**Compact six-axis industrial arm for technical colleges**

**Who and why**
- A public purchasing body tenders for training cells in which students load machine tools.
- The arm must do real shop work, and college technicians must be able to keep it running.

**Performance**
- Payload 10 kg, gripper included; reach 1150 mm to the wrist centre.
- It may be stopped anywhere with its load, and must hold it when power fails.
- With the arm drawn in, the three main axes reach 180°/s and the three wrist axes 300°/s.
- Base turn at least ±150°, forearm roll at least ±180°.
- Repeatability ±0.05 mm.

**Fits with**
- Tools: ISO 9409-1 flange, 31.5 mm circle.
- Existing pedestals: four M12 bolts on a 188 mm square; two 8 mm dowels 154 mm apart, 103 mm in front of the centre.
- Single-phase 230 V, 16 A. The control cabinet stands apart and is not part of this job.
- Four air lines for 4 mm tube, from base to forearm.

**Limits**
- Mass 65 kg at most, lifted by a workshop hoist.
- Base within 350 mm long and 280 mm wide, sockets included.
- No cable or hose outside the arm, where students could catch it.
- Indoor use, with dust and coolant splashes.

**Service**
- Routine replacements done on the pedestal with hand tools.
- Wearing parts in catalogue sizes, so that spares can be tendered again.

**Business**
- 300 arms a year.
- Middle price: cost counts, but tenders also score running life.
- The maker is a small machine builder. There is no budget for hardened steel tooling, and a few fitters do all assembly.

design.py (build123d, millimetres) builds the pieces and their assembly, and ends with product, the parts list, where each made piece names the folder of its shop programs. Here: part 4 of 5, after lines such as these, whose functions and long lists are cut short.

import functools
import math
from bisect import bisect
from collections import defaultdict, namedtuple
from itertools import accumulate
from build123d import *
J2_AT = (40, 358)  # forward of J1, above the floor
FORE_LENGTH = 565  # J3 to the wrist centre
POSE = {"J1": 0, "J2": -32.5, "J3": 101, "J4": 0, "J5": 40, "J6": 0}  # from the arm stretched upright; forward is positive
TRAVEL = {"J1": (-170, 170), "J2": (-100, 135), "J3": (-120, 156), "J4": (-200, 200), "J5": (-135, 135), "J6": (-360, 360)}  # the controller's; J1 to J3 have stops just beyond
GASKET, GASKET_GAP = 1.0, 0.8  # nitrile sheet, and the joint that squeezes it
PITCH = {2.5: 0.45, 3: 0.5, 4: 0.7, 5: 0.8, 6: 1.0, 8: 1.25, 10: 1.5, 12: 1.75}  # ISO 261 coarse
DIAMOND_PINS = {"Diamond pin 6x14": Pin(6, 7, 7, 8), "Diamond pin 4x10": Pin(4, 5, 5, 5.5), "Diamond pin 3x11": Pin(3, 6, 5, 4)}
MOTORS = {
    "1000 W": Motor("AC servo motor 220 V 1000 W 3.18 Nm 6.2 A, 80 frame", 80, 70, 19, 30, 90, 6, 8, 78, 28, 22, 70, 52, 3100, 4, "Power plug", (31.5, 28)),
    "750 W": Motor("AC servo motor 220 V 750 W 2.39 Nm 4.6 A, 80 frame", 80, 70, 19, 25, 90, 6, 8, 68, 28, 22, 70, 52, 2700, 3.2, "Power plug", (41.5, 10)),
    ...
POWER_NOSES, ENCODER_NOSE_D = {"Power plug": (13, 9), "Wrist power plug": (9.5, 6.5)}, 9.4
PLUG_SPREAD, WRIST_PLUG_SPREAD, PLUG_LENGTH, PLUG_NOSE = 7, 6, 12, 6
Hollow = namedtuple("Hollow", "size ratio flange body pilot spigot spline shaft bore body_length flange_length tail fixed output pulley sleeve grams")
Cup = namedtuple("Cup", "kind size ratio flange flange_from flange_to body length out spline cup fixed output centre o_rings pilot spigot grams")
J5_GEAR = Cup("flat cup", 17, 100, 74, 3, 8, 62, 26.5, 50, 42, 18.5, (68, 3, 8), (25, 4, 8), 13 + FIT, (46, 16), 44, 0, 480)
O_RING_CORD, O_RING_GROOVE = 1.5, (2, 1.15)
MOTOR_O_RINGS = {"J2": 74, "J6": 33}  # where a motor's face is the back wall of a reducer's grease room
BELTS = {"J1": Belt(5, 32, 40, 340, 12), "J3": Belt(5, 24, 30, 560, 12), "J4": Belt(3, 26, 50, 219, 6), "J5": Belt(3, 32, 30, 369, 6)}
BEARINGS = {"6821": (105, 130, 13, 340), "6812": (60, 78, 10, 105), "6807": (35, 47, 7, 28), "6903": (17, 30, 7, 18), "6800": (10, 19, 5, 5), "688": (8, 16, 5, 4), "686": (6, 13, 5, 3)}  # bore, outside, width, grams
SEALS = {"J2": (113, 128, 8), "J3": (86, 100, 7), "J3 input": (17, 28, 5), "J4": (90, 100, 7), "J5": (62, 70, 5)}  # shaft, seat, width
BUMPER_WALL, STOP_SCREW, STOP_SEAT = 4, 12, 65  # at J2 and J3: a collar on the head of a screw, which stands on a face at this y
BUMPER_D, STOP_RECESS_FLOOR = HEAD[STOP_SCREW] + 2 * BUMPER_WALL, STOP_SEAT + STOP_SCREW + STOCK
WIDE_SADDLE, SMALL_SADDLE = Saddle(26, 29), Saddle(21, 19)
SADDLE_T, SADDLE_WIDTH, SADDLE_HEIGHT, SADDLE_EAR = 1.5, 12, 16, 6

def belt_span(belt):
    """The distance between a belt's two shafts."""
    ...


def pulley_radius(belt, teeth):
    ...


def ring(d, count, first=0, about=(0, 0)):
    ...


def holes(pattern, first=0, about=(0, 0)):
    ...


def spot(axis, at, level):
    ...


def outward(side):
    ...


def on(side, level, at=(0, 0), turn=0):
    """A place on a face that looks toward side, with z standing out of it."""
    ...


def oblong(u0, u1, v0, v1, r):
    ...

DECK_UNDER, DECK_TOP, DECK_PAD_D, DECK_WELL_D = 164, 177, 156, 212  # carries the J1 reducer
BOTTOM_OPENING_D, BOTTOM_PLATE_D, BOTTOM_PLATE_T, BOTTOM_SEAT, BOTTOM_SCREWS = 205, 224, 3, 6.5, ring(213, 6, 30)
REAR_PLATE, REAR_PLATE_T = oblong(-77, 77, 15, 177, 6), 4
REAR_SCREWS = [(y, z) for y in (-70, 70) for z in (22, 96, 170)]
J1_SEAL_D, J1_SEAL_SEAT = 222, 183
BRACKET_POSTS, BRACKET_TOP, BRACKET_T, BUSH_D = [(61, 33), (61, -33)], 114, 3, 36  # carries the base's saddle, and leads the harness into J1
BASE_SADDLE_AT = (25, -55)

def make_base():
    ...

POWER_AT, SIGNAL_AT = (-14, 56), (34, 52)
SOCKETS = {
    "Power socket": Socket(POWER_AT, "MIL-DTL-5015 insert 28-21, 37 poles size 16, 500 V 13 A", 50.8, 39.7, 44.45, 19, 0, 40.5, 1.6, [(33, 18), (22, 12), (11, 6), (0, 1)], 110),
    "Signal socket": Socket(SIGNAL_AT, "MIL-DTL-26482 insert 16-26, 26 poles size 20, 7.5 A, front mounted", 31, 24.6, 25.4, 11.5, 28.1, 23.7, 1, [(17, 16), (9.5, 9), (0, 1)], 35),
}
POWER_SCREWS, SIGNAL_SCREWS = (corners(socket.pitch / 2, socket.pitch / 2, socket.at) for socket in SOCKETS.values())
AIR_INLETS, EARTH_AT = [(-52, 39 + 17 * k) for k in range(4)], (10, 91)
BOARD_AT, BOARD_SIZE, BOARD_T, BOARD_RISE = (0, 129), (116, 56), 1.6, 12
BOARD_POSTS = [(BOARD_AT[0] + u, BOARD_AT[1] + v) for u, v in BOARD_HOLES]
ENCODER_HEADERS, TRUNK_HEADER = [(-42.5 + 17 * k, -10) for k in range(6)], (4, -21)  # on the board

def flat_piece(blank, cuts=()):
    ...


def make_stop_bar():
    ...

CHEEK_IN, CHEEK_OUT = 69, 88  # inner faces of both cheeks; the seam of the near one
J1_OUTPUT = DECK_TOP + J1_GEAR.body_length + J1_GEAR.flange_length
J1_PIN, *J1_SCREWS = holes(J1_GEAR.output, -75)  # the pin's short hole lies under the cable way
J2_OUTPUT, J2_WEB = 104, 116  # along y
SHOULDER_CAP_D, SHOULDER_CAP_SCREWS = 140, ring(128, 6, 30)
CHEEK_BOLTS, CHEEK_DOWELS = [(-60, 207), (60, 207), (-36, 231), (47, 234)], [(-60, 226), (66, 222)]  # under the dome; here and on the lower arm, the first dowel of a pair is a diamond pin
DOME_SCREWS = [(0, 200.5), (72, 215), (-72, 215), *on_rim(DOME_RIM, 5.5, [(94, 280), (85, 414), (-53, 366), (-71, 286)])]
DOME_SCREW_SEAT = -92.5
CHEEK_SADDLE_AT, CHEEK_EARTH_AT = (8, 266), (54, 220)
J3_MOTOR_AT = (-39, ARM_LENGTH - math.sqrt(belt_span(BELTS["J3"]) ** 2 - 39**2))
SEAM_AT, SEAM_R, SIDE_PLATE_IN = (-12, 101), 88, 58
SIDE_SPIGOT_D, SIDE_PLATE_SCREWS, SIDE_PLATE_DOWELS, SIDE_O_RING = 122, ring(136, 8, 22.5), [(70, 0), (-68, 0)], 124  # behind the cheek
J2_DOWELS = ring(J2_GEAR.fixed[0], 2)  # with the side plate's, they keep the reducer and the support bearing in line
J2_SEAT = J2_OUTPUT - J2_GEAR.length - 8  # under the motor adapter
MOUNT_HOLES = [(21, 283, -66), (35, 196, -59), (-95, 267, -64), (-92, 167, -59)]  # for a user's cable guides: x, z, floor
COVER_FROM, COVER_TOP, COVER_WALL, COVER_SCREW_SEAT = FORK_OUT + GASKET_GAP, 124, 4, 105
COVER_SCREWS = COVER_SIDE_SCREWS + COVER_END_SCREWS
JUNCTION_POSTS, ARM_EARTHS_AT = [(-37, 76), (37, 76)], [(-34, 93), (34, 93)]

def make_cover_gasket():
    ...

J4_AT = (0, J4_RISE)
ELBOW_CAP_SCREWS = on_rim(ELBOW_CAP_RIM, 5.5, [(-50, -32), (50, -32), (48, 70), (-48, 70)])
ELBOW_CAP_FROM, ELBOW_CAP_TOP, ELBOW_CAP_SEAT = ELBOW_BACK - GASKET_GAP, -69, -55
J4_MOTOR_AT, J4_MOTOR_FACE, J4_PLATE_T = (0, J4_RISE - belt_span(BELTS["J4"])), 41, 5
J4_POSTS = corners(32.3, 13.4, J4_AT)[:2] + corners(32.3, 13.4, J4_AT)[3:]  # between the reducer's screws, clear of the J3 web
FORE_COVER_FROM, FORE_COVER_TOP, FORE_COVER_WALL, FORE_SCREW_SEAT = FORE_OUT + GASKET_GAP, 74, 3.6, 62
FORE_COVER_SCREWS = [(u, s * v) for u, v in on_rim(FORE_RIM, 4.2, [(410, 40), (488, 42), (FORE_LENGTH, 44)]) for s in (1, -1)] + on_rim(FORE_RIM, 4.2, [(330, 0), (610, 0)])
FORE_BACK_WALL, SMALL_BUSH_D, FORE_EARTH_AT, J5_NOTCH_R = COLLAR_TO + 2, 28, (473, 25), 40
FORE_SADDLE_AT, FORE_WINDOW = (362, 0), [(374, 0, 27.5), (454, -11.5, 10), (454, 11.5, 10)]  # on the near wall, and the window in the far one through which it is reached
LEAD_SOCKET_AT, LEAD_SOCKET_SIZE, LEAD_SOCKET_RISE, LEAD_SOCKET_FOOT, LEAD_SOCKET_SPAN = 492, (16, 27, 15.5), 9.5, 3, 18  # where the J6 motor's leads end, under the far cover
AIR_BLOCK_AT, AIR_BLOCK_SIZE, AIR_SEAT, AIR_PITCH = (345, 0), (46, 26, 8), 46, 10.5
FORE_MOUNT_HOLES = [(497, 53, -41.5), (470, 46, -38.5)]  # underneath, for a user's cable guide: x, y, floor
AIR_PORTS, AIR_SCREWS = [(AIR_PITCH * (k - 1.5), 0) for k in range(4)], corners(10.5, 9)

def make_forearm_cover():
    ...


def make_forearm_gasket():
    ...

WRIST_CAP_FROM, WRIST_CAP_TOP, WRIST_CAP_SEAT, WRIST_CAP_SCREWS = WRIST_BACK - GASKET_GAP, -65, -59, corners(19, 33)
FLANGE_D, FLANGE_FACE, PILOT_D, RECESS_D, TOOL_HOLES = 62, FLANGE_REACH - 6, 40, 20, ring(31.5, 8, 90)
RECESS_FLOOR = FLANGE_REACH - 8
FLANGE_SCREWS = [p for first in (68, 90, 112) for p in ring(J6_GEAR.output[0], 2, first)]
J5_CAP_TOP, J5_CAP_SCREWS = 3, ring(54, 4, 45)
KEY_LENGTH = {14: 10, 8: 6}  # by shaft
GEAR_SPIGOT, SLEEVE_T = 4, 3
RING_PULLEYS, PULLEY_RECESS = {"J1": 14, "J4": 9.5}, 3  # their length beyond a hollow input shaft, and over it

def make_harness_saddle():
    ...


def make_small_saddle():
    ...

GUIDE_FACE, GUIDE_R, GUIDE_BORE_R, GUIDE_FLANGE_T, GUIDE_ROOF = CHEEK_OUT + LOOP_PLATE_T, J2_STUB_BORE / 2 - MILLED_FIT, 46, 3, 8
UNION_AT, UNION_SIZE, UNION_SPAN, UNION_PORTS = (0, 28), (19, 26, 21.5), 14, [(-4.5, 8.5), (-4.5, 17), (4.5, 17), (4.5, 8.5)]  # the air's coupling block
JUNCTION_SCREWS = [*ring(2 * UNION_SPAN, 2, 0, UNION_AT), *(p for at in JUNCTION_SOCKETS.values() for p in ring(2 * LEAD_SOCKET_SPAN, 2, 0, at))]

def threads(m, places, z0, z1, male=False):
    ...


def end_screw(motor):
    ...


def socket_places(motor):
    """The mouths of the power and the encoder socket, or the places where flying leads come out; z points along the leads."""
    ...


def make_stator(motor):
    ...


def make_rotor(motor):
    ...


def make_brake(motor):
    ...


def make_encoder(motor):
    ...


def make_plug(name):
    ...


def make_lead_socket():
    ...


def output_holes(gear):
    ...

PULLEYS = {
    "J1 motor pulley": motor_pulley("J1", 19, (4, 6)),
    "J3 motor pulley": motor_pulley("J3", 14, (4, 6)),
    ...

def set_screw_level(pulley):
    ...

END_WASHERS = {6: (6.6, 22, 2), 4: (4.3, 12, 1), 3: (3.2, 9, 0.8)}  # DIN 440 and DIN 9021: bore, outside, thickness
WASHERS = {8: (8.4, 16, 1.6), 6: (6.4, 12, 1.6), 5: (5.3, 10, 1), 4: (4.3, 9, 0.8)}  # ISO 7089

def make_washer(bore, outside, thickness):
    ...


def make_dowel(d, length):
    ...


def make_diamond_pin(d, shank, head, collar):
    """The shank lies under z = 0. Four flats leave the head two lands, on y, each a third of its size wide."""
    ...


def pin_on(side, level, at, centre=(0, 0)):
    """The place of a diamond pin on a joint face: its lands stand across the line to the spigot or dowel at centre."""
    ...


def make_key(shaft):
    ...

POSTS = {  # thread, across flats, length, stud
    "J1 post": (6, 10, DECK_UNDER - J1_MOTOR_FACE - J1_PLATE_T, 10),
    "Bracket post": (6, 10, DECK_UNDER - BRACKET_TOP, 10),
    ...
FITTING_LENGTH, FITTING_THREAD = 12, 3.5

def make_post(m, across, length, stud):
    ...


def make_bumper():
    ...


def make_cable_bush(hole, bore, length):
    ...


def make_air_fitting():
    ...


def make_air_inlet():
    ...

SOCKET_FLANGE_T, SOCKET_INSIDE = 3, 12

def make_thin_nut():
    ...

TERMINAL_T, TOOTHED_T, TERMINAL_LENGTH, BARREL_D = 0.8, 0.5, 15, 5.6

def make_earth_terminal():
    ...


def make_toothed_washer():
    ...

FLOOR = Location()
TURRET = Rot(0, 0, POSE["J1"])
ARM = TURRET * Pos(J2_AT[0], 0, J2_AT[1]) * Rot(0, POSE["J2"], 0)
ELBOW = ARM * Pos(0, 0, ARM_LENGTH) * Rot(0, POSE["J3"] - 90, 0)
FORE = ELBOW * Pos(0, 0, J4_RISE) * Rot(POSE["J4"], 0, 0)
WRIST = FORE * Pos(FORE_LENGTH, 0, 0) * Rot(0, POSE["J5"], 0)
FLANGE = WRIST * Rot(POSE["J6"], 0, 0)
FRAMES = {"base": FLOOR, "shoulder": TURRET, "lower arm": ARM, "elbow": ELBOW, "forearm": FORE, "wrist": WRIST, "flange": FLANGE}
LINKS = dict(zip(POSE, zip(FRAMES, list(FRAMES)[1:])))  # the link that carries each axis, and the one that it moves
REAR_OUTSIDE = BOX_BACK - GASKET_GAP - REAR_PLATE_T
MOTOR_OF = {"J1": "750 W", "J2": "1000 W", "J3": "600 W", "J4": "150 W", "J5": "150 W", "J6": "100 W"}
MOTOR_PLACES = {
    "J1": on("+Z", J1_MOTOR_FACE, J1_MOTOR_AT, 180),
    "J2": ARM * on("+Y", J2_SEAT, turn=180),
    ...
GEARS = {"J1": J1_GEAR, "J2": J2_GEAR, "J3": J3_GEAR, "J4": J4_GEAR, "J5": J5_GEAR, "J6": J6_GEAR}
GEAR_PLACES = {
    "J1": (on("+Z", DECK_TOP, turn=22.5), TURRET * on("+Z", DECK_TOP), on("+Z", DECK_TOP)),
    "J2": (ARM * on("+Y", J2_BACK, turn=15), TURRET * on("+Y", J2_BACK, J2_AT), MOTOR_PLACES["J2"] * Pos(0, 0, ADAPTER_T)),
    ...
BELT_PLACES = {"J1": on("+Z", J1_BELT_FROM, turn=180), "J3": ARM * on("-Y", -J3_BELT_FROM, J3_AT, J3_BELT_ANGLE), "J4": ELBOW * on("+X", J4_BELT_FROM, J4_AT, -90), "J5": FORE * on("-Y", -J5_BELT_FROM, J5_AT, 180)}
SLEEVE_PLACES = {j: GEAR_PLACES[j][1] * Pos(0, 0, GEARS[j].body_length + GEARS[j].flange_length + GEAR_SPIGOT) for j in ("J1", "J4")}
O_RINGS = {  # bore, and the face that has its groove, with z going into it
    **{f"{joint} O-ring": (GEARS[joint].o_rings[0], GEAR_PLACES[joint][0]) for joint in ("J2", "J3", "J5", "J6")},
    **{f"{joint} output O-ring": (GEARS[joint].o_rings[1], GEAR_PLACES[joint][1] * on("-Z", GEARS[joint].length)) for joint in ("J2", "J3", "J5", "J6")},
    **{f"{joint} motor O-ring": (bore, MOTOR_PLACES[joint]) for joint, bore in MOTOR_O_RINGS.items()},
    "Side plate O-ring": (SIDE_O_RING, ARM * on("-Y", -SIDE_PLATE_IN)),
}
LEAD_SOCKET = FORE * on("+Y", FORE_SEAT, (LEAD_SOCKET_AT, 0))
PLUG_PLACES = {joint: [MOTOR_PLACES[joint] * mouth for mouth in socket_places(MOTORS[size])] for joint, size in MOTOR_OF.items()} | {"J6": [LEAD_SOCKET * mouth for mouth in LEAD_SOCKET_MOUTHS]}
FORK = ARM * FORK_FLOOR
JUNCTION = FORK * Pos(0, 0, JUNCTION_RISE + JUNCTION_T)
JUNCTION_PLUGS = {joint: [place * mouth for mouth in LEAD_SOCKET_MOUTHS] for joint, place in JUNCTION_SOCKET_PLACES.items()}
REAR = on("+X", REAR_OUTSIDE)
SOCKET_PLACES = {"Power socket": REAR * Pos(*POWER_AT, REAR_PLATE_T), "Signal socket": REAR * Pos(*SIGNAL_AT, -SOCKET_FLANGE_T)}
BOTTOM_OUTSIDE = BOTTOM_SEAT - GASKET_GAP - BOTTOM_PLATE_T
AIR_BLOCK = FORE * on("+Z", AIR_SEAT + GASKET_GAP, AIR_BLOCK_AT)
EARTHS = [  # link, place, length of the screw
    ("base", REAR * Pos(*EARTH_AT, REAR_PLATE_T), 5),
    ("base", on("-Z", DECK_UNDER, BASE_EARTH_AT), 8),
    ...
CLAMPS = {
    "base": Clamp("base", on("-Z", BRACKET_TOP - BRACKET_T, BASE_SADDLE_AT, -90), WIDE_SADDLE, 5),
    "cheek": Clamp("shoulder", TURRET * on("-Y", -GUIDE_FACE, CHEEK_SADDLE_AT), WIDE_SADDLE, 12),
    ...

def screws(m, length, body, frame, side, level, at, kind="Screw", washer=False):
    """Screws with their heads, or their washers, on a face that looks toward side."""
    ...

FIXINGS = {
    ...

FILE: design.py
    "tool flange": screws(3, 8, "flange", FLANGE, "+X", FLANGE_FACE - 3.2, FLANGE_SCREWS),
    "J6 grease plug": screws(6, 6, "flange", FLANGE, "+X", RECESS_FLOOR, [(0, 0)], "Set screw"),
    "air block": screws(3, 10, "forearm", AIR_BLOCK, "+Z", AIR_BLOCK_SIZE[2] - 3, AIR_SCREWS),
    **{f"forearm mount hole {k}": screws(3, 4, "forearm", FORE, "-Z", floor, [(u, v)]) for k, (u, v, floor) in enumerate(FORE_MOUNT_HOLES)},
    **{f"{name} saddle": screws(4, clamp.screw, clamp.link, clamp.place, "+Z", SADDLE_T, ring(2 * clamp.size.span, 2), washer=name == "fork") for name, clamp in CLAMPS.items()},
    "junction": screws(3, 6, "lower arm", JUNCTION, "+Z", LEAD_SOCKET_FOOT, JUNCTION_SCREWS),
    "junction plate": screws(3, 8, "lower arm", JUNCTION, "+Z", 0, JUNCTION_POSTS),
    "power socket": screws(3, 6, "base", REAR, "+Z", REAR_PLATE_T + SOCKET_FLANGE_T, POWER_SCREWS),
    "signal socket": screws(3, 8, "base", REAR, "-Z", -SOCKET_FLANGE_T, SIGNAL_SCREWS, "Button screw"),
    **{f"earth {k}": screws(4, length, link, place, "+Z", TERMINAL_T + TOOTHED_T, [(0, 0)], washer=link == "lower arm") for k, (link, place, length) in enumerate(EARTHS, 1)},
    "board": screws(3, 6, "base", REAR, "+Z", BOARD_RISE + BOARD_T, BOARD_POSTS),
    "connector plate": screws(4, 12, "base", REAR, "-Z", 0, REAR_SCREWS),
    "bottom plate": screws(3, 8, "base", FLOOR, "-Z", BOTTOM_OUTSIDE, BOTTOM_SCREWS, "Button screw"),
    "dome": screws(4, 10, "shoulder", TURRET, "-Y", DOME_SCREW_SEAT, DOME_SCREWS),
    "shoulder cap": screws(4, 10, "shoulder", TURRET * on("+Y", J2_WEB + GASKET_GAP, J2_AT), "+Z", 3, SHOULDER_CAP_SCREWS),
    "belt cover": screws(4, 12, "lower arm", ARM, "-Y", -COVER_SCREW_SEAT, COVER_SCREWS),
    "cable cover": screws(4, 12, "lower arm", ARM, "+Y", COVER_SCREW_SEAT, COVER_SCREWS),
    "elbow cap": screws(4, 10, "elbow", ELBOW, "-X", ELBOW_CAP_SEAT, ELBOW_CAP_SCREWS),
    "near forearm cover": screws(3, 10, "forearm", FORE, "-Y", -FORE_SCREW_SEAT, FORE_COVER_SCREWS),
    "far forearm cover": screws(3, 10, "forearm", FORE, "+Y", FORE_SCREW_SEAT, FORE_COVER_SCREWS),
    "wrist cap": screws(3, 10, "wrist", WRIST, "-X", WRIST_CAP_SEAT, WRIST_CAP_SCREWS),
}


def places_of(name):
    """Of all the screws of one size, or of those that have this washer."""
    return [place for fixing in FIXINGS.values() if name in (fixing.name, fixing.washer) for place in fixing.places]


def copies(name, first, last=0):
    return [f"{name}-{k}" for k in range(first, max(first, last) + 1)]


def screws_of(tag, name=None):
    name = name or FIXINGS[tag].name
    before = sum(len(f.places) for f in list(FIXINGS.values())[: list(FIXINGS).index(tag)] if name in (f.name, f.washer))
    return copies(name, before + 1, before + len(FIXINGS[tag].places))


def washers_of(tag):
    return screws_of(tag, FIXINGS[tag].washer) if FIXINGS[tag].washer else []


def point(frame, at=(0, 0, 0)):
    return (frame * Pos(*at)).position


def heading(frame, at):
    return point(frame, at) - point(frame)


def listed(vector):
    return [round(v, 4) for v in vector]


# ---------------------------------------------------------------- Harness
# The leads are fine-stranded ETFE cores in loose, greased bundles. Between two saddles a bundle wears a sleeve of polyester braid, which isn't drawn
# J1, J3 and J4 each twist a slack turn by no more than 360° a metre; J2 and J5 each bend a loop.
# P is a motor's power lead, E its encoder's, A an air tube and G an earth wire.
EARTH_D, BEND, LEAD_PITCH, SLEEVE_PITCH = 2.5, 3.2, 4.7, 4.2  # bends in diameters
LEAD_FINISH = {"P": "orange plastic", "E": "green plastic", "A": "blue plastic", "G": "green and yellow plastic"}
MAIN_ROWS = ("P4 E3 E4 P3 G1", "P5 A4 A2 A1 P6", "E5 P2 A3 E2 E6")  # as they lie in a saddle, from the top down
ELBOW_LEAD_ROWS = ("A1 A2 A3 A4", "P6 E6 P5 E5", "G1 E4 P4 G2")
FORE_LEAD_ROWS = ("A1 A2 A3", "E6 P5 A4", "P6 E5 G2")
PADS = {"Harness pad": (MAIN_ROWS, ("base", "cheek", "guide")), "Elbow pad": (ELBOW_LEAD_ROWS, ("fork", "elbow")), "Forearm pad": (FORE_LEAD_ROWS, ("forearm",))}


def lead_d(code):
    return EARTH_D if code[0] == "G" else 5 if code in ("P1", "P2", "P3") else 4


def beds(rows, pitch=LEAD_PITCH):
    """The place of each lead across a bundle."""
    return {code: ((i - (len(row.split()) - 1) / 2) * pitch, (1 - j) * pitch) for j, row in enumerate(rows) for i, code in enumerate(row.split())}


def make_pad(name):
    """Foam tape, stuck into the saddle and laid between the rows of leads and round them, as the screws squeeze it."""
    rows, (clamp, *_) = PADS[name]
    half = CLAMPS[clamp].size.room / 2
    return flat_piece(dict(outline=oblong(-half, half, -SADDLE_HEIGHT / 2, SADDLE_HEIGHT / 2, SADDLE_T), thickness=SADDLE_WIDTH, bores=[(lead_d(code), [at]) for code, at in beds(rows).items()]))


# A bundle passes a station along its y, with its rows along x. It reaches the elbow's saddle upside down, so that the J4 motor's leads can leave from the top.
Station = namedtuple("Station", "link place beds")


def station(link, at, ahead, across, *layout):
    return Station(link, FRAMES[link] * Location(Plane(at, across, Vector(across).cross(Vector(ahead)))), beds(*layout))


STATIONS = {name: Station(CLAMPS[name].link, CLAMPS[name].place * Pos(0, 0, SADDLE_HEIGHT / 2) * Rot(0, 180 * (name == "elbow"), 0), beds(rows)) for rows, names in PADS.values() for name in names} | {
    "J1": station("shoulder", (0, 0, 200), (0, 0, 1), (1, 0, 0), MAIN_ROWS),
    "arm": station("lower arm", (0, -28, 88), (0, 0, 1), (1, 0, 0), MAIN_ROWS),
    "window": station("lower arm", (J3_MOTOR_AT[0], 62, 306), (0, 0.5, 0.87), (1, 0, 0), MAIN_ROWS),
    "J4": station("elbow", (J4_MOTOR_FACE, *J4_AT), (1, 0, 0), (0, 0, 1), FORE_LEAD_ROWS, SLEEVE_PITCH),
}


def along(link, *places):
    return [(link, point(FRAMES[link], at)) for at in places]


def bed(name, code, ahead):
    """A corner on the line that a lead has through a station."""
    link, place, places = STATIONS[name]
    return [(link, point(place, (places[code][0], ahead, places[code][1])))]


def bundle(first, out, middle, into, last, radius=0):
    """The corners of each lead, and its radius at each, from one station to the next. The bundle runs straight for out and for into, and rolls evenly between them."""
    start, end = STATIONS[first], STATIONS[last]
    route = [(start.link, point(start.place, (0, out, 0))), *middle, (end.link, point(end.place, (0, -into, 0)))]
    legs = [b - a for (_, a), (_, b) in zip(route, route[1:])]
    ways = [heading(start.place, (0, 1, 0)), *(leg.normalized() for leg in legs), heading(end.place, (0, 1, 0))]
    rows = [heading(start.place, (1, 0, 0))]
    for before, after in zip(ways, ways[1:]):
        rows.append(rows[-1] - (before + after) * (rows[-1].dot(after) / (1 + before.dot(after))))
    wanted, run = heading(end.place, (1, 0, 0)), [0, *accumulate(leg.length for leg in legs)]
    roll, found = math.atan2(rows[-1].cross(wanted).dot(ways[-1]), rows[-1].dot(wanted)), defaultdict(list)
    for (link, corner), row, before, after, share in zip(route, rows, ways, ways[1:], (s / run[-1] for s in run)):
        across = row * math.cos(roll * share) + before.cross(row) * math.sin(roll * share)
        inward = (after - before * before.dot(after)).normalized()
        offsets = {code: across * u + across.cross(before) * v for code, (u, v) in (end if share > 0.5 else start).beds.items()}
        bend = max(radius, *(BEND * lead_d(code) + off.dot(inward) for code, off in offsets.items()))
        for code, off in offsets.items():
            found[code].append((link, corner + off - before * (off.dot(after) / (1 + before.dot(after))), bend - off.dot(inward)))
    return found


J4_COIL = [(146 + 8 * k, *ring(2 * r, 1, 60 * k)[0]) for k, r in enumerate((32, 38, 38, 38, 38, 38, 34))]
J1_TURN = bundle("base", 52, along("base", (80, 32, 32)), 168, "J1", 26)
CHEEK_RUN = bundle("J1", 36, along("shoulder", (CHEEK_SADDLE_AT[0], -55, 236)), 30, "cheek")
J2_LOOP = bundle("cheek", 34, along("shoulder", (63, -100, 303), (58, -100, 337)), 15, "guide", 23)
ARM_RUN = bundle("arm", 22, [], 56, "window")
J3_TURN = bundle("fork", 30, along("lower arm", (36, 100, 521), (39, 100, 573), (0, 100, 595), (-39, 100, 573), (-40, 100, 524), (9, 102, 545)) + along("elbow", (7, 45, -4)), 26, "elbow")
J4_TURN = bundle("J4", 92, along("forearm", *J4_COIL, (214, 0, 0), (275, 0, 0)), 22, "forearm")
# Past the J2 motor the leads lie side by side, between its brake and the guide's wall.
GUIDE_FAN = sorted((code for code in J2_LOOP if code not in ("P2", "E2")), key=lambda code: (STATIONS["guide"].beds[code][0], -STATIONS["guide"].beds[code][0] * STATIONS["guide"].beds[code][1]))
FAN_R, FAN_STEP = 43, 6.3
WRIST_LOOP = [(-38, 14), (-14, 27), (12, 27), (27, 12), (27, -23)]  # round the J5 stub, under the far cover
BOARD_FACE, FIRST_BEND = REAR_OUTSIDE + BOARD_RISE + BOARD_T, -135


def on_junction(*places):
    return [("lower arm", point(JUNCTION, at)) for at in places]


def straight(link, place, *runs):
    return [(link, point(place, (0, 0, run))) for run in runs]


def socket_back(name, at=(0, 0)):
    return point(SOCKET_PLACES[name], (*at, SOCKET_INSIDE))


def wrist_loop(y, dive, size=1):
    """Once round the stub and into its bore."""
    return along("forearm", *((FORE_LENGTH + size * u, y, size * v) for u, v in WRIST_LOOP), *((FORE_LENGTH + dive, y, v) for v in (size * WRIST_LOOP[-1][1], 7.5)))


def cable(d, finish, corners_on):
    """A cable from end to end, by corners of (link, place) that are bent round, to a radius if they give one."""
    spots = [Vector(corner[1]) for corner in corners_on]
    ways = [(b - a).normalized() for a, b in zip(spots, spots[1:])]
    through = [(corners_on[0][0], spots[0], ways[0])]
    for (link, _, *radius), corner, before, after in zip(corners_on[1:], spots[1:], ways, ways[1:]):
        angle, r = math.acos(min(1, before.dot(after))), max([BEND * d, *radius])
        inward = (after - before * before.dot(after)).normalized() if angle > 0.05 else Vector()
        start, steps = corner - before * (r * math.tan(angle / 2)), math.ceil(angle / 0.55) if angle > 0.05 else 0
        for a in (angle * k / max(steps, 1) for k in range(steps + 1)):
            through.append((link, start + before * (r * math.sin(a)) + inward * (r - r * math.cos(a)), before * math.cos(a) + inward * math.sin(a)))
    through.append((corners_on[-1][0], spots[-1], ways[-1]))
    return {"d": d, "finish": finish, "through": [[link, listed(p), listed(t)] for link, p, t in through]}


def lead(code, path):
    return cable(lead_d(code), LEAD_FINISH[code[0]], path)


def plug_link(joint):
    return "forearm" if joint == "J6" else FIXINGS[f"{joint} motor"].body


def into_plug(code, run):
    joint = f"J{code[1]}"
    return straight(plug_link(joint), PLUG_PLACES[joint][code[0] == "E"], PLUG_LENGTH + run, PLUG_LENGTH)


def through_j2(code):
    """From the cheek's saddle to the window of the fork."""
    x, z = ring(2 * FAN_R, 1, 90 - FAN_STEP * (GUIDE_FAN.index(code) - (len(GUIDE_FAN) - 1) / 2))[0]
    y = -GUIDE_FACE - SADDLE_HEIGHT / 2 - STATIONS["guide"].beds[code][1]
    return J2_LOOP[code] + bed("guide", code, 11) + along("lower arm", (x, y, z), (x, -52, z)) + bed("arm", code, -22) + ARM_RUN[code]


def union_port(code, *levels):
    u, high = UNION_PORTS[int(code[1]) - 1]
    return on_junction(*((u, v, high) for v in levels))


def beneath_junction(code):
    u, v = STATIONS["fork"].beds[code]
    return bed("window", code, 8) + [("lower arm", point(FORK, (u, 22, SADDLE_HEIGHT / 2 + v)))]


def main_lead(code):
    """From the connector plate to a motor's plug, or to the junction."""
    kind, number = code[0], int(code[1])
    if kind == "A":
        start = Vector(REAR_OUTSIDE + FITTING_LENGTH - 3, *AIR_INLETS[number - 1])
    elif kind == "P":
        start = socket_back("Power socket", ring(22, 6)[number - 1])
    else:
        start = Vector(BOARD_FACE, BOARD_AT[0] + ENCODER_HEADERS[number - 1][0], BOARD_AT[1] + ENCODER_HEADERS[number - 1][1])
    if code in ("P1", "E1"):
        return lead(code, along("base", tuple(start), (-146, start.Y, start.Z), (-128, -36.5 if kind == "P" else -46.5, 28)) + into_plug(code, 18))
    bend = FIRST_BEND + STATIONS["base"].beds[code][0]
    path = along("base", tuple(start), (bend, start.Y, start.Z)) + bed("base", code, bend + 22 * (kind == "A") - BASE_SADDLE_AT[0]) + J1_TURN[code] + CHEEK_RUN[code]
    if code in ("P2", "E2"):
        return lead(code, path + J2_LOOP[code] + bed("guide", code, 5.5) + into_plug(code, 16.3))
    path += through_j2(code)
    if kind == "A":
        return lead(code, path + bed("window", code, 14) + union_port(code, 2, UNION_AT[1] - 3))
    if number == 3:
        return lead(code, path + bed("window", code, 8) + into_plug(code, 19))
    if number == 4:
        branch = bed("elbow", code, 24) + along("elbow", (-60, 5, 34) if kind == "P" else (-53, 8, 27))
        return lead(code, path + beneath_junction(code) + J3_TURN[code] + branch + into_plug(code, 19.2 if kind == "P" else 14.8))
    length = LEAD_SOCKET_SIZE[0]
    return lead(code, path + bed("window", code, 4) + straight("lower arm", JUNCTION_PLUGS[f"J{number}"][kind == "E"], -length - 42, -length))


def through_j4(code):
    """From the fork's saddle to the forearm's."""
    return J3_TURN[code] + bed("elbow", code, 24 - STATIONS["elbow"].beds[code][1]) + bed("J4", code, -10) + J4_TURN[code]


def forearm_lead(code):
    """From the junction to the J5 motor's plug, the lead socket or the air block."""
    kind, number = code[0], int(code[1])
    if kind == "A":
        x, low, reach = AIR_BLOCK_AT[0] + AIR_PORTS[number - 1][0], 5.5 * number - 8, 28 if number == 4 else 20
        back = along("forearm", (FORE_SADDLE_AT[0] + reach, 0, low), (x, 0, low), (x, 0, AIR_SEAT + GASKET_GAP + 3 - FITTING_LENGTH))
        return lead(code, union_port(code, UNION_AT[1] + 3, 92) + bed("fork", code, -10) + through_j4(code) + bed("forearm", code, reach) + back)
    path = straight("lower arm", JUNCTION_PLUGS[f"J{number}"][kind == "E"], PLUG_LENGTH, PLUG_LENGTH + 6) + bed("fork", code, -14) + through_j4(code)
    reach, corners_on, run = FOREARM_BRANCHES[code]
    return lead(code, path + bed("forearm", code, reach) + along("forearm", *corners_on) + into_plug(code, run))


# Beyond the forearm's saddle: how far a lead runs on, its corners, and the straight run into its plug
FOREARM_BRANCHES = {
    "P5": (31, [(371, 45, 6)], 14),
    "E5": (36, [(370, 45, -6)], 14),
    "P6": (36, [(386, 58.5, -13)], 14),
    "E6": (31, [(381, 58.5, -18)], 14),
}


def flying_leads():
    """From the lead socket to the J6 motor."""
    found = []
    for mouth, gland, y, dive in zip(PLUG_PLACES["J6"], socket_places(MOTORS["100 W"]), (59, 63.2), (0.5, -4)):
        start = straight("forearm", mouth, -LEAD_SOCKET_SIZE[0], -LEAD_SOCKET_SIZE[0] - 8)
        found.append(cable(4, "black plastic", start + wrist_loop(y, dive) + straight("wrist", MOTOR_PLACES["J6"] * gland, 30, 0)))
    return found


def signal_trunk():
    header = BOARD_AT[0] + TRUNK_HEADER[0], BOARD_AT[1] + TRUNK_HEADER[1]
    return cable(7, "grey plastic", along("base", tuple(socket_back("Signal socket")), (-132, *SIGNAL_AT), (-132, *header), (BOARD_FACE, *header)))


def earth_wires():
    """A chain from the power socket through the connector plate and every link to the wrist. A terminal takes the wire that comes and the one that goes on;
    the forearm's wire starts from a screw of its own in the fork."""
    def barrel(k, side, run):
        link, place, _ = EARTHS[k]
        return [(link, point(place, (-TERMINAL_LENGTH - length, side * EARTH_D / 2, BARREL_D / 2))) for length in (0, run)]

    chain = [
        along("base", tuple(socket_back("Power socket")), (-146, *POWER_AT), (-146, -14, 82)) + barrel(0, -1, 11)[::-1],
        barrel(0, 1, 14) + along("base", (-150, -30, 96), (-135, -70, 116), (-100, -70, 120), (-6, -70, 120)) + barrel(1, 1, 11)[::-1],
        barrel(1, -1, 11) + along("base", (-6, -66, 128), (-14, -38, 122), (-14, -38, 98)) + bed("base", "G1", -18) + J1_TURN["G1"] + CHEEK_RUN["G1"][:-1] + along("shoulder", (25, -68, 238), (25, -92, 238)) + barrel(2, -1, 12.5)[::-1],
        barrel(2, 1, 9) + along("shoulder", (26, -104.7, 234)) + bed("cheek", "G1", -16) + through_j2("G1") + beneath_junction("G1") + barrel(3, 1, 11)[::-1],
        barrel(3, -1, 12) + bed("fork", "G1", -10) + J3_TURN["G1"] + bed("elbow", "G1", 26) + barrel(4, 0, 13)[::-1],
        barrel(7, 0, 12) + bed("fork", "G2", -10) + through_j4("G2") + bed("forearm", "G2", 37) + along("forearm", (392, 10, 19), (388, 57, 19), (430, 57, 22)) + barrel(5, 1, 9)[::-1],
        barrel(5, -1, 10) + along("forearm", (448, 66.5, 16), (505, 66.5, 1.5)) + wrist_loop(66.5, 4.5, 0.9) + along("wrist", (0, 25, 7), (-18, 24, 9), (-30, 12, 22), (-44, -9, 24.5)) + barrel(6, 0, 14)[::-1],
    ]
    return [lead("G", path) for path in chain]

def cables():
    main, forearm = (sorted(code for code in beds(rows) if code[0] != "G") for rows in (MAIN_ROWS, FORE_LEAD_ROWS))
    return [*map(main_lead, ["P1", "E1", *main]), *map(forearm_lead, forearm), *flying_leads(), signal_trunk(), *earth_wires()]


# ---------------------------------------------------------------- Parts list and order of assembly
SILVER, BLACK = "#c4c6c9 paint", "#1c1c1e paint"
# The castings are heat-treated to T6 before they are machined, which their process sheets leave out
MADE = [
    ("aluminium A356", BLACK, ["Base"]),
    ("aluminium A356", SILVER, ["Shoulder", "Shoulder cheek", "Shoulder dome", "Lower arm", "Arm side plate", "Belt cover", "Cable cover", "Elbow housing", "Elbow cap", "Forearm tube", "Forearm", "Forearm cover", "Wrist body", "Wrist cap"]),
    ("aluminium 6061-T6", SILVER, ["Shoulder cap"]),
    ("aluminium 6061-T6", "aluminium", ["Air block", "J3 bearing cap", "J5 bearing cap", "J4 sleeve"]),
    ("mild steel S235", BLACK, ["Connector plate", "Bottom plate"]),
    ("steel DC01", "zinc steel", ["Harness saddle", "Small saddle", "Harness bracket", "Clamp bar", "Junction plate"]),
    ("mild steel S235", "zinc steel", ["J1 motor plate", "J3 motor plate", "J4 motor plate", "J5 motor plate"]),
    ("steel C45", "blackened steel", ["Nose ring", "Tool flange", "J2 motor adapter", "J3 input shaft", "J3 spacer", "J3 stub", "J5 stub", "J5 input shaft"]),
    ("alloy steel 42CrMo4", "blackened steel", ["Stop bar"]),
    ("acetal (POM)", "white plastic", ["J1 sleeve", "J2 harness guide", "Loop plate"]),
    ("rubber NBR", "black rubber", ["Connector gasket", "Bottom gasket", "Cheek gasket", "Dome gasket", "Cap gasket", "Cover gasket", "Elbow gasket", "Forearm gasket", "Air gasket", "Wrist gasket"]),
    ("FR4", "green plastic", ["Battery board"]),
]
MATERIAL = {name: material for material, _, names in MADE for name in names}
FINISH = {name: finish for _, finish, names in MADE for name in names}
MOTOR_PARTS = {"stator": ("black paint", 0.58), "brake": ("black paint", 0.17), "encoder": ("black plastic", 0.05), "rotor": ("steel", 0.2)}  # finish, share of the mass
GEAR_PARTS = {"circular spline": {Hollow: 0.36, Cup: 0.6}, "flexspline": {Hollow: 0.47, Cup: 0.25}, "wave generator": {Hollow: 0.17, Cup: 0.15}}  # shares of the mass


def bought(name, finish, material, grams, tapped_holes=()):
    return {"bought": name, "finish": finish, "material": material, "grams": round(grams, 1), **({"threads": list(tapped_holes)} if tapped_holes else {})}


def gear_threads(gear, part):
    if isinstance(gear, Cup):
        return threads(gear.output[1], output_holes(gear), gear.length, gear.cup + 1) if part == "flexspline" else threads(3, J5_CAP_SCREWS, 0, 7) if (gear, part) == (J5_GEAR, "circular spline") else []
    top = gear.body_length + gear.flange_length + GEAR_SPIGOT
    pattern, z0, z1 = {"circular spline": (gear.fixed, 0, 2.3 * gear.fixed[1]), "flexspline": (gear.sleeve, top, top - 7), "wave generator": (gear.pulley, -gear.tail, 8 - gear.tail)}[part]
    return threads(pattern[1], holes(pattern), z0, z1)


def parts_list():
    pieces = {name: {"folder": name.lower().replace(" ", "_"), "material": MATERIAL[name], "finish": FINISH[name]} for name in MATERIAL}
    for size, motor in MOTORS.items():
        for part, (finish, share) in MOTOR_PARTS.items():
            end = threads(end_screw(motor), [(0, 0)], motor.shaft_length, motor.shaft_length - 3 * end_screw(motor)) if part == "rotor" else []
            pieces[f"Motor {size} {part}"] = bought(f"{motor.name}, keyed and sealed shaft, with thermal protector, 24 V {motor.hold} Nm brake and 23-bit absolute encoder", finish, "steel", motor.grams * share, end)
    for joint, gear in GEARS.items():
        name = f"strain wave reducer unit, size {gear.size}, {gear.ratio}:1, {'hollow shaft' if isinstance(gear, Hollow) else gear.kind}, with crossed-roller bearing"
        for part, share in GEAR_PARTS.items():
            pieces[f"{joint} {part}"] = bought(name, "blackened steel" if joint == "J6" else "steel", "steel", gear.grams * share[type(gear)], gear_threads(gear, part))
    for name, pulley in PULLEYS.items():
        r, level = pulley_radius(pulley.belt, pulley.teeth), set_screw_level(pulley)
        hole = {"male": False, "d": pulley.screw[0], "pitch": PITCH[pulley.screw[0]], "from": [pulley.bore / 2 + pulley.screw[1] if level < 0 else r, 0, level], "to": [pulley.bore / 2, 0, level]}
        flanges = ("no flange", "one flange", "two flanges")[len(pulley.flanges)]
        pieces[name] = bought(f"timing pulley {pulley.belt.pitch}GT, {pulley.teeth} teeth, {flanges}, {pulley.bore} bore with keyway", "aluminium", "aluminium", 0.0085 * r * r * (pulley.belt.width + 4), [hole])
    for joint, length in RING_PULLEYS.items():
        belt, gear = BELTS[joint], GEARS[joint]
        grams = 0.0085 * (pulley_radius(belt, belt.driven) ** 2 - gear.bore**2 / 4) * length
        pieces[f"{joint} pulley"] = bought(f"timing pulley bar {belt.pitch}GT, {belt.driven} teeth, turned in the shop to {length + PULLEY_RECESS} long, with a {gear.bore} bore, a {gear.shaft} recess and screw holes", "aluminium", "aluminium", grams)
    for joint, belt in BELTS.items():
        pieces[f"{joint} belt"] = bought(f"timing belt {belt.length}-{belt.pitch}GT-{belt.width}", "black rubber", "rubber", belt.length * belt.width * belt.pitch / 1200)
    for size, (bore, outside, width, grams) in BEARINGS.items():
        for side, share in (("inner", 0.4), ("outer", 0.6)):
            pieces[f"Bearing {size} {side} ring"] = {"bought": f"BEARING {size}"} if size in ("6903", "6800", "686") else bought(f"ball bearing {size}-2RS, {bore} x {outside} x {width}", "steel", "steel", grams * share)
    for joint, (shaft, seat_d, width) in SEALS.items():
        pieces[f"{joint} seal"] = bought(f"slim rotary shaft seal {shaft} x {seat_d} x {width} NBR", "black rubber", "rubber NBR", shaft * width / 20)
    for name, (bore, _) in O_RINGS.items():
        pieces[name] = {"bought": f"ORING {bore}x{O_RING_CORD}"}
    for fixing in FIXINGS.values():
        kind, size = fixing.name.rsplit(" ", 1)
        pieces[fixing.name] = {"bought": {"Screw": "ISO4762", "Button screw": "ISO7380", "Set screw": "ISO4026"}[kind] + f" {size}", "finish": "steel" if kind == "Button screw" else "blackened steel"}
    for m in WASHERS:
        pieces[f"Washer M{m}"] = {"bought": f"ISO7089 M{m}"}
    for m, (bore, outside, thickness) in END_WASHERS.items():
        pieces[f"End washer M{m}"] = bought(f"large washer {bore} x {outside} x {thickness}", "zinc steel", "steel", outside**2 * thickness / 175)
    for name, socket in SOCKETS.items():
        pieces[name] = bought(f"sealed circular panel connector, {socket.name}", "aluminium", "aluminium", socket.grams)
    for name, (m, across, length, stud) in POSTS.items():
        pieces[name] = bought(f"hexagon spacer M{m} x {length}, male and female", "zinc steel", "steel", across**2 * length / 150, threads(m, [(0, 0)], 0, -stud, True) + threads(m, [(0, 0)], length, length - 2.2 * m))
    for name in PADS:
        pieces[name] = bought(f"self-adhesive EPDM foam tape {SADDLE_WIDTH} x 2", "black rubber", "EPDM foam", 0.5)
    return pieces | {
        "J1 seal": bought(f"face seal {DECK_WELL_D} x {J1_SEAL_D} x 5 NBR", "black rubber", "rubber NBR", 14),
        "Bumper": bought(f"polyurethane stop collar {BUMPER_D} x {STOP_SCREW}, 90 Shore A, for an M{STOP_SCREW} socket head", "black plastic", "TPU", 4),
        "Bar bumper": bought("polyurethane tube 24 x 16, 90 Shore A, 9 long", "black plastic", "TPU", 2.7),
        "Cable bush": bought(f"split rubber cable bush for a {BUSH_D} hole", "black rubber", "rubber NBR", 7),
        "Small cable bush": bought(f"split rubber cable bush for a {SMALL_BUSH_D} hole", "black rubber", "rubber NBR", 6),
        **{f"Dowel {size}": {"bought": f"ISO2338 {size}"} for size in ("6x20", "6x16")},
        **{name: bought(f"hardened diamond locating pin {d} x {shank + head}, with a collar of {collar} and a press-fit shank {shank} long", "steel", "steel", d * d * (shank + head) / 180) for name, (d, shank, head, collar) in DIAMOND_PINS.items()},
        "Key": bought(f"parallel key DIN 6885 A 5 x 5 x {KEY_LENGTH[14]}", "steel", "steel", 2),
        "Small key": bought(f"parallel key DIN 6885 A 3 x 3 x {KEY_LENGTH[8]}", "steel", "steel", 0.4),
        "Power plug": bought("keyed and latched motor plug, 6 poles at 4.2 mm, 600 V 13 A", "black plastic", "PA6", 5),
        "Wrist power plug": bought("keyed and latched motor plug, 6 poles at 3 mm, 250 V 5 A", "black plastic", "PA6", 3),
        "Encoder plug": bought("keyed and latched round encoder plug, 8 poles, 30 V", "green plastic", "PA6", 3),
        "Lead socket": bought("twin socket for a motor's flying leads, 6 poles 250 V 5 A and 8 poles 30 V, with screw feet", "black plastic", "PA6", 8),
        "Air union": bought("push-in coupling block for four 4 mm tubes, with screw feet", "black plastic", "PBT", 14),
        "Air fitting": bought("push-in fitting M5 for 4 mm tube", "nickel", "brass", 3, threads(5, [(0, 0)], 0, -FITTING_THREAD, True)),
        "Air inlet": bought("push-in bulkhead union M8 for 4 mm tube", "nickel", "brass", 8, threads(8, [(0, 0)], 0, -FITTING_LENGTH, True)),
        "Nut M8": {"bought": "ISO4035 M8"},
        "Earth terminal": bought("ring terminal M4, for two wires of 1.5 mm2", "tin", "copper", 1),
        "Toothed washer": bought("serrated lock washer DIN 6798 A 4.3", "zinc steel", "steel", 0.1),
    }


def motor_of(joint):
    """The copies of a joint's motor: stator, brake, encoder and rotor."""
    number = sum(MOTOR_OF[j] == MOTOR_OF[joint] for j in MOTOR_OF if j <= joint)
    return [f"Motor {MOTOR_OF[joint]} {part}-{number}" for part in MOTOR_PARTS]


def gear_of(joint):
    return [f"{joint} {part}-1" for part in GEAR_PARTS]


def plugs_of(joint):
    name = MOTORS[MOTOR_OF[joint]].plug
    return [f"{name}-{sum(MOTORS[MOTOR_OF[j]].plug == name for j in MOTOR_OF if j <= joint)}", f"Encoder plug-{joint[1]}"]


def bearing_of(size):
    return [f"Bearing {size} inner ring-1", f"Bearing {size} outer ring-1"]


def clamp_of(name):
    """The copies of a clamp's pad and saddle."""
    pad, clamps = next((pad, clamps) for pad, (_, clamps) in PADS.items() if name in clamps)
    alike = [other for other, clamp in CLAMPS.items() if clamp.size == CLAMPS[name].size]
    return [f"{pad}-{clamps.index(name) + 1}", f"{'Harness' if CLAMPS[name].size == WIDE_SADDLE else 'Small'} saddle-{alike.index(name) + 1}"]


ADAPTER_PINS, SIDE_PLATE_PINS, CHEEK_PINS = ["Dowel 6x16-1", "Diamond pin 6x14-1"], ["Dowel 6x16-2", "Diamond pin 6x14-2"], ["Dowel 6x20-1", "Diamond pin 6x14-3"]
JUNCTION_SOCKET_COPIES = copies("Lead socket", 2, 3)
JUNCTION_PLUG_COPIES = [*copies("Wrist power plug", 4, 5), *copies("Encoder plug", 7, 8)]


def bodies():
    found = {
        "base": ["Base-1"],
        "shoulder": ["Shoulder-1", "Shoulder cheek-1", "Cheek gasket-1", "Shoulder dome-1", "Dome gasket-1", "Shoulder cap-1", "Cap gasket-1", "J1 flexspline-1", "J1 sleeve-1", "Stop bar-2", "J2 flexspline-1", "J2 seal-1",
                     "Bearing 6821 outer ring-1", "Loop plate-1", *CHEEK_PINS, "Diamond pin 6x14-4", "J2 output O-ring-1"],
        "lower arm": ["Lower arm-1", "Arm side plate-1", "Side plate O-ring-1", *ADAPTER_PINS, *SIDE_PLATE_PINS, "Belt cover-1", "Cable cover-1", *copies("Cover gasket", 1, 2), "J2 motor adapter-1", "J2 circular spline-1", "J2 O-ring-1",
                      "Bumper-1", "Bearing 6821 inner ring-1", "J3 motor plate-1", "J3 circular spline-1", "J3 O-ring-1", "J3 bearing cap-1", "J3 input seal-1", "Bearing 6903 outer ring-1", "J3 stub-1", "Bearing 6812 inner ring-1",
                      "J3 belt-1", "J2 motor O-ring-1", "J2 harness guide-1", "Junction plate-1", *copies("Junction post", 1, 2), "Air union-1", *JUNCTION_SOCKET_COPIES, *JUNCTION_PLUG_COPIES],
        "elbow": ["Elbow housing-1", "Elbow cap-1", "Elbow gasket-1", "J3 flexspline-1", "J3 output O-ring-1", "J3 seal-1", "Bearing 6812 outer ring-1", "Bearing 6800 outer ring-1", "Bumper-2", "J4 circular spline-1", "J4 seal-1",
                  "J4 motor plate-1", "J4 belt-1", "Small cable bush-1", *copies("J4 post", 1, len(J4_POSTS)), "Clamp bar-1", *copies("Clamp post", 1, 2)],
        "forearm": ["Forearm-1", "Forearm tube-1", *copies("Forearm cover", 1, 2), *copies("Forearm gasket", 1, 2), "J4 flexspline-1", "J4 sleeve-1", "Small cable bush-2", "Air block-1", "Air gasket-1", *copies("Air fitting", 1, 8),
                    "J5 circular spline-1", "J5 O-ring-1", "J5 bearing cap-1", "Bearing 688 outer ring-1", "J5 motor plate-1", "J5 belt-1", "J5 stub-1", "Bearing 6807 inner ring-1", "Lead socket-1"],
        "wrist": ["Wrist body-1", "Wrist cap-1", "Wrist gasket-1", "Nose ring-1", "J5 flexspline-1", "J5 output O-ring-1", "Diamond pin 4x10-1", "J5 seal-1", "Bearing 6807 outer ring-1", "Bearing 686 outer ring-1",
                  "J6 circular spline-1", "J6 O-ring-1", "J6 motor O-ring-1"],
        "flange": ["Tool flange-1", "J6 flexspline-1", "J6 output O-ring-1", "Diamond pin 3x11-1"],
        "J1 input": ["J1 pulley-1"],
        "J2 input": ["End washer M6-1"],
        "J3 input": ["J3 input shaft-1", "J3 pulley-1", "J3 spacer-1", *copies("Key", 1, 2), "End washer M4-1", "Bearing 6903 inner ring-1", "Bearing 6800 inner ring-1"],
        "J4 input": ["J4 pulley-1"],
        "J5 input": ["J5 input shaft-1", "J5 input pulley-1", *copies("Small key", 1, 2), "Bearing 688 inner ring-1", "Bearing 686 inner ring-1"],
        "J6 input": ["End washer M3-1"],
        **{f"{joint} rotor": [f"{joint} motor pulley-1"] for joint in BELTS},
    }
    for joint in GEARS:
        *housing, rotor = motor_of(joint)
        found[FIXINGS[f"{joint} motor"].body] += housing
        found[plug_link(joint)] += plugs_of(joint)
        found[f"{joint} rotor" if joint in BELTS else f"{joint} input"].append(rotor)
        found[f"{joint} input"].append(f"{joint} wave generator-1")
    for k, (link, *_) in enumerate(EARTHS, 1):
        found[link] += [f"Earth terminal-{k}", f"Toothed washer-{k}"]
    for name, clamp in CLAMPS.items():
        found[clamp.link] += clamp_of(name)
    for tag, fixing in FIXINGS.items():
        found[fixing.body] += screws_of(tag) + washers_of(tag)
    return found


def hinges():
    """The six axes, and the wave generators and rotors that turn with them."""
    hinge = lambda name, carrier, moved, place, sign=1: {"name": name, "type": "hinge", "on": carrier, "moves": moved, "at": listed(point(place)), "axis": listed(heading(place, (0, 0, sign)))}
    found = [hinge(joint, *LINKS[joint], GEAR_PLACES[joint][0]) | {"range": [end - POSE[joint] for end in TRAVEL[joint]]} for joint in GEARS]
    found += [hinge(f"{joint} input", FIXINGS[f"{joint} motor"].body, f"{joint} input", GEAR_PLACES[joint][2]) for joint in GEARS]
    return found + [hinge(f"{joint} rotor", LINKS[joint][0], f"{joint} rotor", MOTOR_PLACES[joint], -1 if joint in ("J3", "J5") else 1) for joint in BELTS]


def put(names, frame=None, side="+Z", travel=200):
    names = [names] if isinstance(names, str) else names
    return {"put": names} if frame is None else {"put": names, "from": listed(heading(frame, tuple(spot(side[1], (0, 0), outward(side))))), "travel": travel}


def screw_in(*tags, travel=200):
    return [put(names, FIXINGS[tag].places[0], "+Z", travel) for tag in tags for names in (washers_of(tag), screws_of(tag)) if names]


def aside(name, steps, *way_in):
    """Builds a group on the bench and brings it in."""
    return [{"group": name, "steps": steps}, put(f"@{name}", *way_in)]


def moves(frame, *steps):
    return [listed(heading(frame, step)) for step in steps]


def motor_set(joint, mount):
    """A motor on its plate or adapter, with its pulley and its belt."""
    place, pulley, belt = MOTOR_PLACES[joint], f"{joint} motor pulley", f"{joint} belt-1"
    o_ring = [put(f"{joint} motor O-ring-1", place)] if joint in MOTOR_O_RINGS else []
    steps = [put(motor_of(joint)), *o_ring, put(mount, place), *screw_in(f"{joint} motor")]
    if joint == "J5":
        return [*steps, *aside("J5 pulley and belt", [put(f"{pulley}-1"), put(belt, place, "-Z")], place), *screw_in(pulley)]
    if joint in BELTS:  # the wide end of the loop passes over the flange
        steps += [put(f"{pulley}-1", place), *screw_in(pulley), {"put": [belt], "path": moves(BELT_PLACES[joint], (belt_span(BELTS[joint]), 0, 0), (0, 0, 200))}]
    return steps


def belt_drive(joint, frame, side):
    """The belt comes with its motor, and slides over the driven pulley. The plate is drawn back with a spring balance while its screws are tightened."""
    return [*aside(f"{joint} motor", motor_set(joint, f"{joint} motor plate-1"), frame, side), *screw_in(f"{joint} plate")]


def hollow_set(joint):
    return [put(gear_of(joint)), put(f"{joint} sleeve-1", SLEEVE_PLACES[joint]), *screw_in(f"{joint} sleeve")]


def stop_on(joint, bumper):
    return [*screw_in(f"{joint} stop"), put(bumper, FIXINGS[f"{joint} stop"].places[0])]


def earth_on(*numbers):
    return [step for k in numbers for step in (put(f"Earth terminal-{k}", EARTHS[k - 1][1]), put(f"Toothed washer-{k}", EARTHS[k - 1][1]), *screw_in(f"earth {k}"))]


def plug_in(joint):
    if joint == "J1":
        return {"put": plugs_of(joint), "path": moves(FLOOR, (0, 0, -PLUG_LENGTH), (30, 0, 0), (0, 0, -200))}
    if joint == "J6":
        return {"put": plugs_of(joint), "path": moves(FORE, (-PLUG_LENGTH, 0, 0), (0, 100, 0))}
    return put(plugs_of(joint), PLUG_PLACES[joint][0], "+Z", 120)


def clamp_on(name):
    (pad, saddle), place = clamp_of(name), CLAMPS[name].place
    way_in = {"put": [saddle], "path": moves(place, (0, 0, 30), (0, 12, 0), (0, 0, 120))} if name == "forearm" else put(saddle, place)
    return [{"put": [pad], "in_place": "wound"}, way_in, *screw_in(f"{name} saddle")]


def junction_on():
    plate_set = [put("Junction plate-1"), put(["Air union-1", *JUNCTION_SOCKET_COPIES], JUNCTION), *screw_in("junction")]
    return [put(copies("Junction post", 1, 2), FORK), *aside("junction", plate_set, FORK), *screw_in("junction plate")]


def cover_on(gasket, cover, tag):
    place = FIXINGS[tag].places[0]
    return [put(gasket, place), put(cover, place), *screw_in(tag)]


def order():
    shoulder = [put("Shoulder-1"), put(["Stop bar-2", "Diamond pin 6x14-4"], TURRET, "-Z"), *aside("J1 reducer", hollow_set("J1"), TURRET, "-Z"), *screw_in("J1 output", "inspection plug"), put("J2 seal-1", TURRET, "-Y", 250),
                put(CHEEK_PINS, TURRET, "-Y")]
    j2_drive = [*motor_set("J2", "J2 motor adapter-1"), put("J2 O-ring-1", ARM, "+Y"), put(gear_of("J2"), ARM, "+Y"), put("End washer M6-1", ARM, "+Y"), *screw_in("J2 shaft end"),
                put("J2 output O-ring-1", ARM, "+Y")]
    side_plate = [put("Arm side plate-1"), put(["Side plate O-ring-1", "J2 harness guide-1"], ARM, "+Y"), *screw_in("harness guide")]
    arm = [put("Lower arm-1"), put(ADAPTER_PINS, ARM, "+Y"), put(SIDE_PLATE_PINS, ARM, "-Y"), *aside("J2 drive", j2_drive, ARM, "+Y", 250), *screw_in("J2 reducer"), *stop_on("J2", "Bumper-1"),
           *aside("side plate", side_plate, ARM, "-Y"), *screw_in("side plate", *(f"mount hole {k}" for k in range(len(MOUNT_HOLES)))), put(bearing_of("6821"), ARM, "-Y")]
    elbow = [put("Elbow housing-1"), put("J3 seal-1", ELBOW, "-Y"), put("J4 seal-1", ELBOW, "+X"), put(bearing_of("6812"), ELBOW, "+Y"), *stop_on("J3", "Bumper-2")]
    j3_reducer = [put("J3 bearing cap-1"), put(bearing_of("6903"), ARM, "-Y"), put("J3 input seal-1", ARM, "+Y"), put("J3 input shaft-1", ARM, "-Y"), put(copies("Key", 1, 2), GEAR_PLACES["J3"][2], "+Y"),
                  put("J3 pulley-1", ARM, "-Y"), *screw_in("J3 pulley"), put("J3 O-ring-1", ARM, "+Y"), put(gear_of("J3"), ARM, "+Y"), put("J3 spacer-1", ARM, "+Y"), put(bearing_of("6800"), ARM, "+Y"),
                  put("End washer M4-1", ARM, "+Y"), *screw_in("J3 shaft end"), put("J3 output O-ring-1", ARM, "+Y")]
    wrist = [put("Wrist body-1"), put("J5 seal-1", WRIST, "-Y"), put(bearing_of("6807"), WRIST, "+Y"), put("Diamond pin 4x10-1", WRIST, "-Y"), *earth_on(7), *cover_on("Wrist gasket-1", "Wrist cap-1", "wrist cap")]
    j5_reducer = [put("J5 bearing cap-1"), put(bearing_of("688"), FORE, "-Y"), put("J5 input shaft-1", FORE, "+Y"), put(copies("Small key", 1, 2), GEAR_PLACES["J5"][2], "+Y"), put("J5 O-ring-1", FORE, "+Y"),
                  put(gear_of("J5"), FORE, "+Y"), *screw_in("J5 cap"), put(bearing_of("686"), FORE, "+Y"), put("J5 output O-ring-1", FORE, "+Y"), put("J5 input pulley-1", FORE, "-Y"), *screw_in("J5 input pulley")]
    flange = [put("Tool flange-1"), put("Diamond pin 3x11-1", FLANGE, "-X")]
    air = [put("Air block-1"), put(copies("Air fitting", 1, 4), FORE, "+Z"), put(copies("Air fitting", 5, 8), FORE, "-Z")]
    forearm = [
        put("Forearm-1"), *aside("wrist", wrist, FORE, "+X"), *aside("J5 reducer", j5_reducer, FORE, "-Y"), *screw_in("J5 reducer", "J5 output"), put("J5 stub-1", FORE, "+Y"), *screw_in("J5 stub"), *belt_drive("J5", FORE, "-Y"),
        # The wrist's earth wire and the J6 motor's leads are drawn through the stub as the motor goes in, and the leads' contacts then latch into the lead socket.
        *aside("J6 motor", motor_set("J6", "Nose ring-1"), WRIST, "+X"), put("Lead socket-1", LEAD_SOCKET), *screw_in("lead socket"),
        put("J6 O-ring-1", WRIST, "+X"), put(gear_of("J6"), WRIST, "+X"), *screw_in("J6 reducer"), put("End washer M3-1", WRIST, "+X"), *screw_in("J6 shaft end"),
        put("J6 output O-ring-1", FLANGE, "+X"), *aside("tool flange", flange, FLANGE, "+X"), *screw_in("tool flange", "J6 grease plug", "forearm mount hole 0", "forearm mount hole 1"),
        # The forearm is wired here, on the bench. Its tubes come up through the slot, and are pushed into the air block before that is screwed down.
        put("Air gasket-1", FORE), *aside("air block", air, FORE), *screw_in("air block"), put("Small cable bush-2", FORE, "-X"), *clamp_on("forearm"), plug_in("J5"), plug_in("J6"), *earth_on(6),
        # The tube and the reducer are threaded onto the harness's tail, plugs first, and its slack turn is laid in through the tube's mouth.
        put("Forearm tube-1", FORE, "-X"), *screw_in("tube"), *aside("J4 reducer", hollow_set("J4"), FORE, "-X"), *screw_in("J4 output"),
    ]
    rear = [put("Connector plate-1"), put(copies("Board post", 1, 4), REAR), put("Power socket-1", REAR), put(["Signal socket-1", *copies("Air inlet", 1, 4)], REAR, "-Z"), *screw_in("power socket", "signal socket"),
            put(copies("Nut M8", 1, 4), REAR), *earth_on(1), put("Battery board-1", REAR), *screw_in("board")]
    bracket = [put("Harness bracket-1"), put("Cable bush-1", FLOOR)]
    return [
        put("Base-1"), put(["Stop bar-1", "J1 seal-1"], FLOOR), put("Bar bumper-1", FLOOR), *earth_on(2), *aside("shoulder", shoulder, FLOOR), *screw_in("J1 reducer"), put(copies("J1 post", 1, 4), FLOOR, "-Z"),
        {"group": "J1 motor", "steps": motor_set("J1", "J1 motor plate-1")}, {"put": ["@J1 motor"], "path": [[4, 0, 0], [0, 0, -6], [8, 0, -15], [36, 0, 0], [0, 0, -200]]},
        put("J1 pulley-1", FLOOR, "-Z"), *screw_in("J1 pulley", "J1 plate"),
        *aside("lower arm", arm, TURRET, "-Y", 300), *screw_in("J2 output", "grease plug"), put("Cheek gasket-1", TURRET, "-Y"), put("Shoulder cheek-1", TURRET, "-Y"), *screw_in("cheek bolts", "cheek screws"),
        *aside("elbow", elbow, ARM), *aside("J3 reducer", j3_reducer, ARM, "-Y"), *screw_in("J3 reducer", "J3 output"), put("J3 stub-1", ARM, "+Y"), *screw_in("J3 stub"), *belt_drive("J3", ARM, "-Y"),
        *aside("forearm", forearm, FORE, "+X"), *screw_in("J4 reducer"), put("J4 pulley-1", ELBOW, "-X"), *screw_in("J4 pulley"), put(copies("J4 post", 1, len(J4_POSTS)), ELBOW, "-X"), *belt_drive("J4", ELBOW, "-X"),
        # The tail passes the J4 belt and motor plate as they go in, and comes out through the J3 stub; for a new belt it is unplugged and drawn back into the elbow.
        put("Small cable bush-1", ELBOW, "-X"), put(copies("Clamp post", 1, 2), ELBOW, "-X"), put("Clamp bar-1", ELBOW, "-X"),
        # The main harness is drawn from the fork down to the base, bare contacts first, and these then latch into the power socket. The order lists neither harness
        put(copies("Bracket post", 1, 2), FLOOR, "-Z"), *aside("bracket", bracket, FLOOR, "-Z"), *screw_in("bracket"), put("Loop plate-1", TURRET, "-Y"), *(plug_in(joint) for joint in ("J1", "J2", "J3", "J4")),
        *earth_on(3, 4, 5, 8), *junction_on(), {"put": JUNCTION_PLUG_COPIES, "path": moves(FORK, (0, PLUG_LENGTH, 0), (0, 0, 100))}, *(step for name in ("elbow", "fork", "guide", "cheek", "base") for step in clamp_on(name)),
        put("Connector gasket-1", REAR, "-Z"), *aside("connector plate", rear, REAR, "-Z"), *screw_in("connector plate"), *cover_on("Bottom gasket-1", "Bottom plate-1", "bottom plate"),
        *cover_on("Dome gasket-1", "Shoulder dome-1", "dome"), *cover_on("Cap gasket-1", "Shoulder cap-1", "shoulder cap"), *cover_on("Cover gasket-1", "Belt cover-1", "belt cover"), *cover_on("Cover gasket-2", "Cable cover-1", "cable cover"),
        *cover_on("Elbow gasket-1", "Elbow cap-1", "elbow cap"), *cover_on("Forearm gasket-1", "Forearm cover-1", "near forearm cover"), *cover_on("Forearm gasket-2", "Forearm cover-2", "far forearm cover"),
    ]


if __name__ == "__main__":
    motor_parts = {size: [make(motor) for make in (make_stator, make_brake, make_encoder, make_rotor)] for size, motor in MOTORS.items()}
    motor_places = {size: [MOTOR_PLACES[joint] for joint in MOTOR_OF if MOTOR_OF[joint] == size] for size in MOTORS}
    cover_gasket, forearm_cover, forearm_gasket = make_cover_gasket(), make_forearm_cover(), make_forearm_gasket()
    wide_saddle, small_saddle, lead_socket, pads = make_harness_saddle(), make_small_saddle(), make_lead_socket(), {name: make_pad(name) for name in PADS}
    pad_places = {pad: [STATIONS[name].place * on("-Y", SADDLE_WIDTH / 2) for name in clamps] for pad, (_, clamps) in PADS.items()}
    bumper, stop_bar, small_bush, fitting, inlet, nut = make_bumper(), make_stop_bar(), make_cable_bush(SMALL_BUSH_D, 20, 6), make_air_fitting(), make_air_inlet(), make_thin_nut()
    terminal, toothed_washer, key, small_key = make_earth_terminal(), make_toothed_washer(), make_key(14), make_key(8)
    arm_dowel, pins = make_dowel(6, 16), {name: make_diamond_pin(*sizes) for name, sizes in DIAMOND_PINS.items()}
    dowel_places = [ARM * on("+Y", J2_SEAT - 9, J2_DOWELS[1]), ARM * on("-Y", 8.5 - SIDE_PLATE_IN, SIDE_PLATE_DOWELS[1])]
    pin_places = [ARM * pin_on("+Y", J2_SEAT, *J2_DOWELS), ARM * pin_on("-Y", -SIDE_PLATE_IN, *SIDE_PLATE_DOWELS), TURRET * pin_on("-Y", -CHEEK_IN, *CHEEK_DOWELS), TURRET * pin_on("-Z", J1_OUTPUT, J1_PIN)]
    plug_places = [*PLUG_PLACES.values(), *JUNCTION_PLUGS.values()]
    plugs = {name: make_plug(name) for name in (*POWER_NOSES, "Encoder plug")}
    o_ring_places = {name: place * Pos(0, 0, O_RING_GROOVE[1] / 2) for name, (_, place) in O_RINGS.items()}
    posts, washers = {name: make_post(*sizes) for name, sizes in POSTS.items()}, {m: make_washer(*sizes) for m, sizes in WASHERS.items()}
    assembly = Compound(children=[
        FLOOR * make_base(),  # Base-1
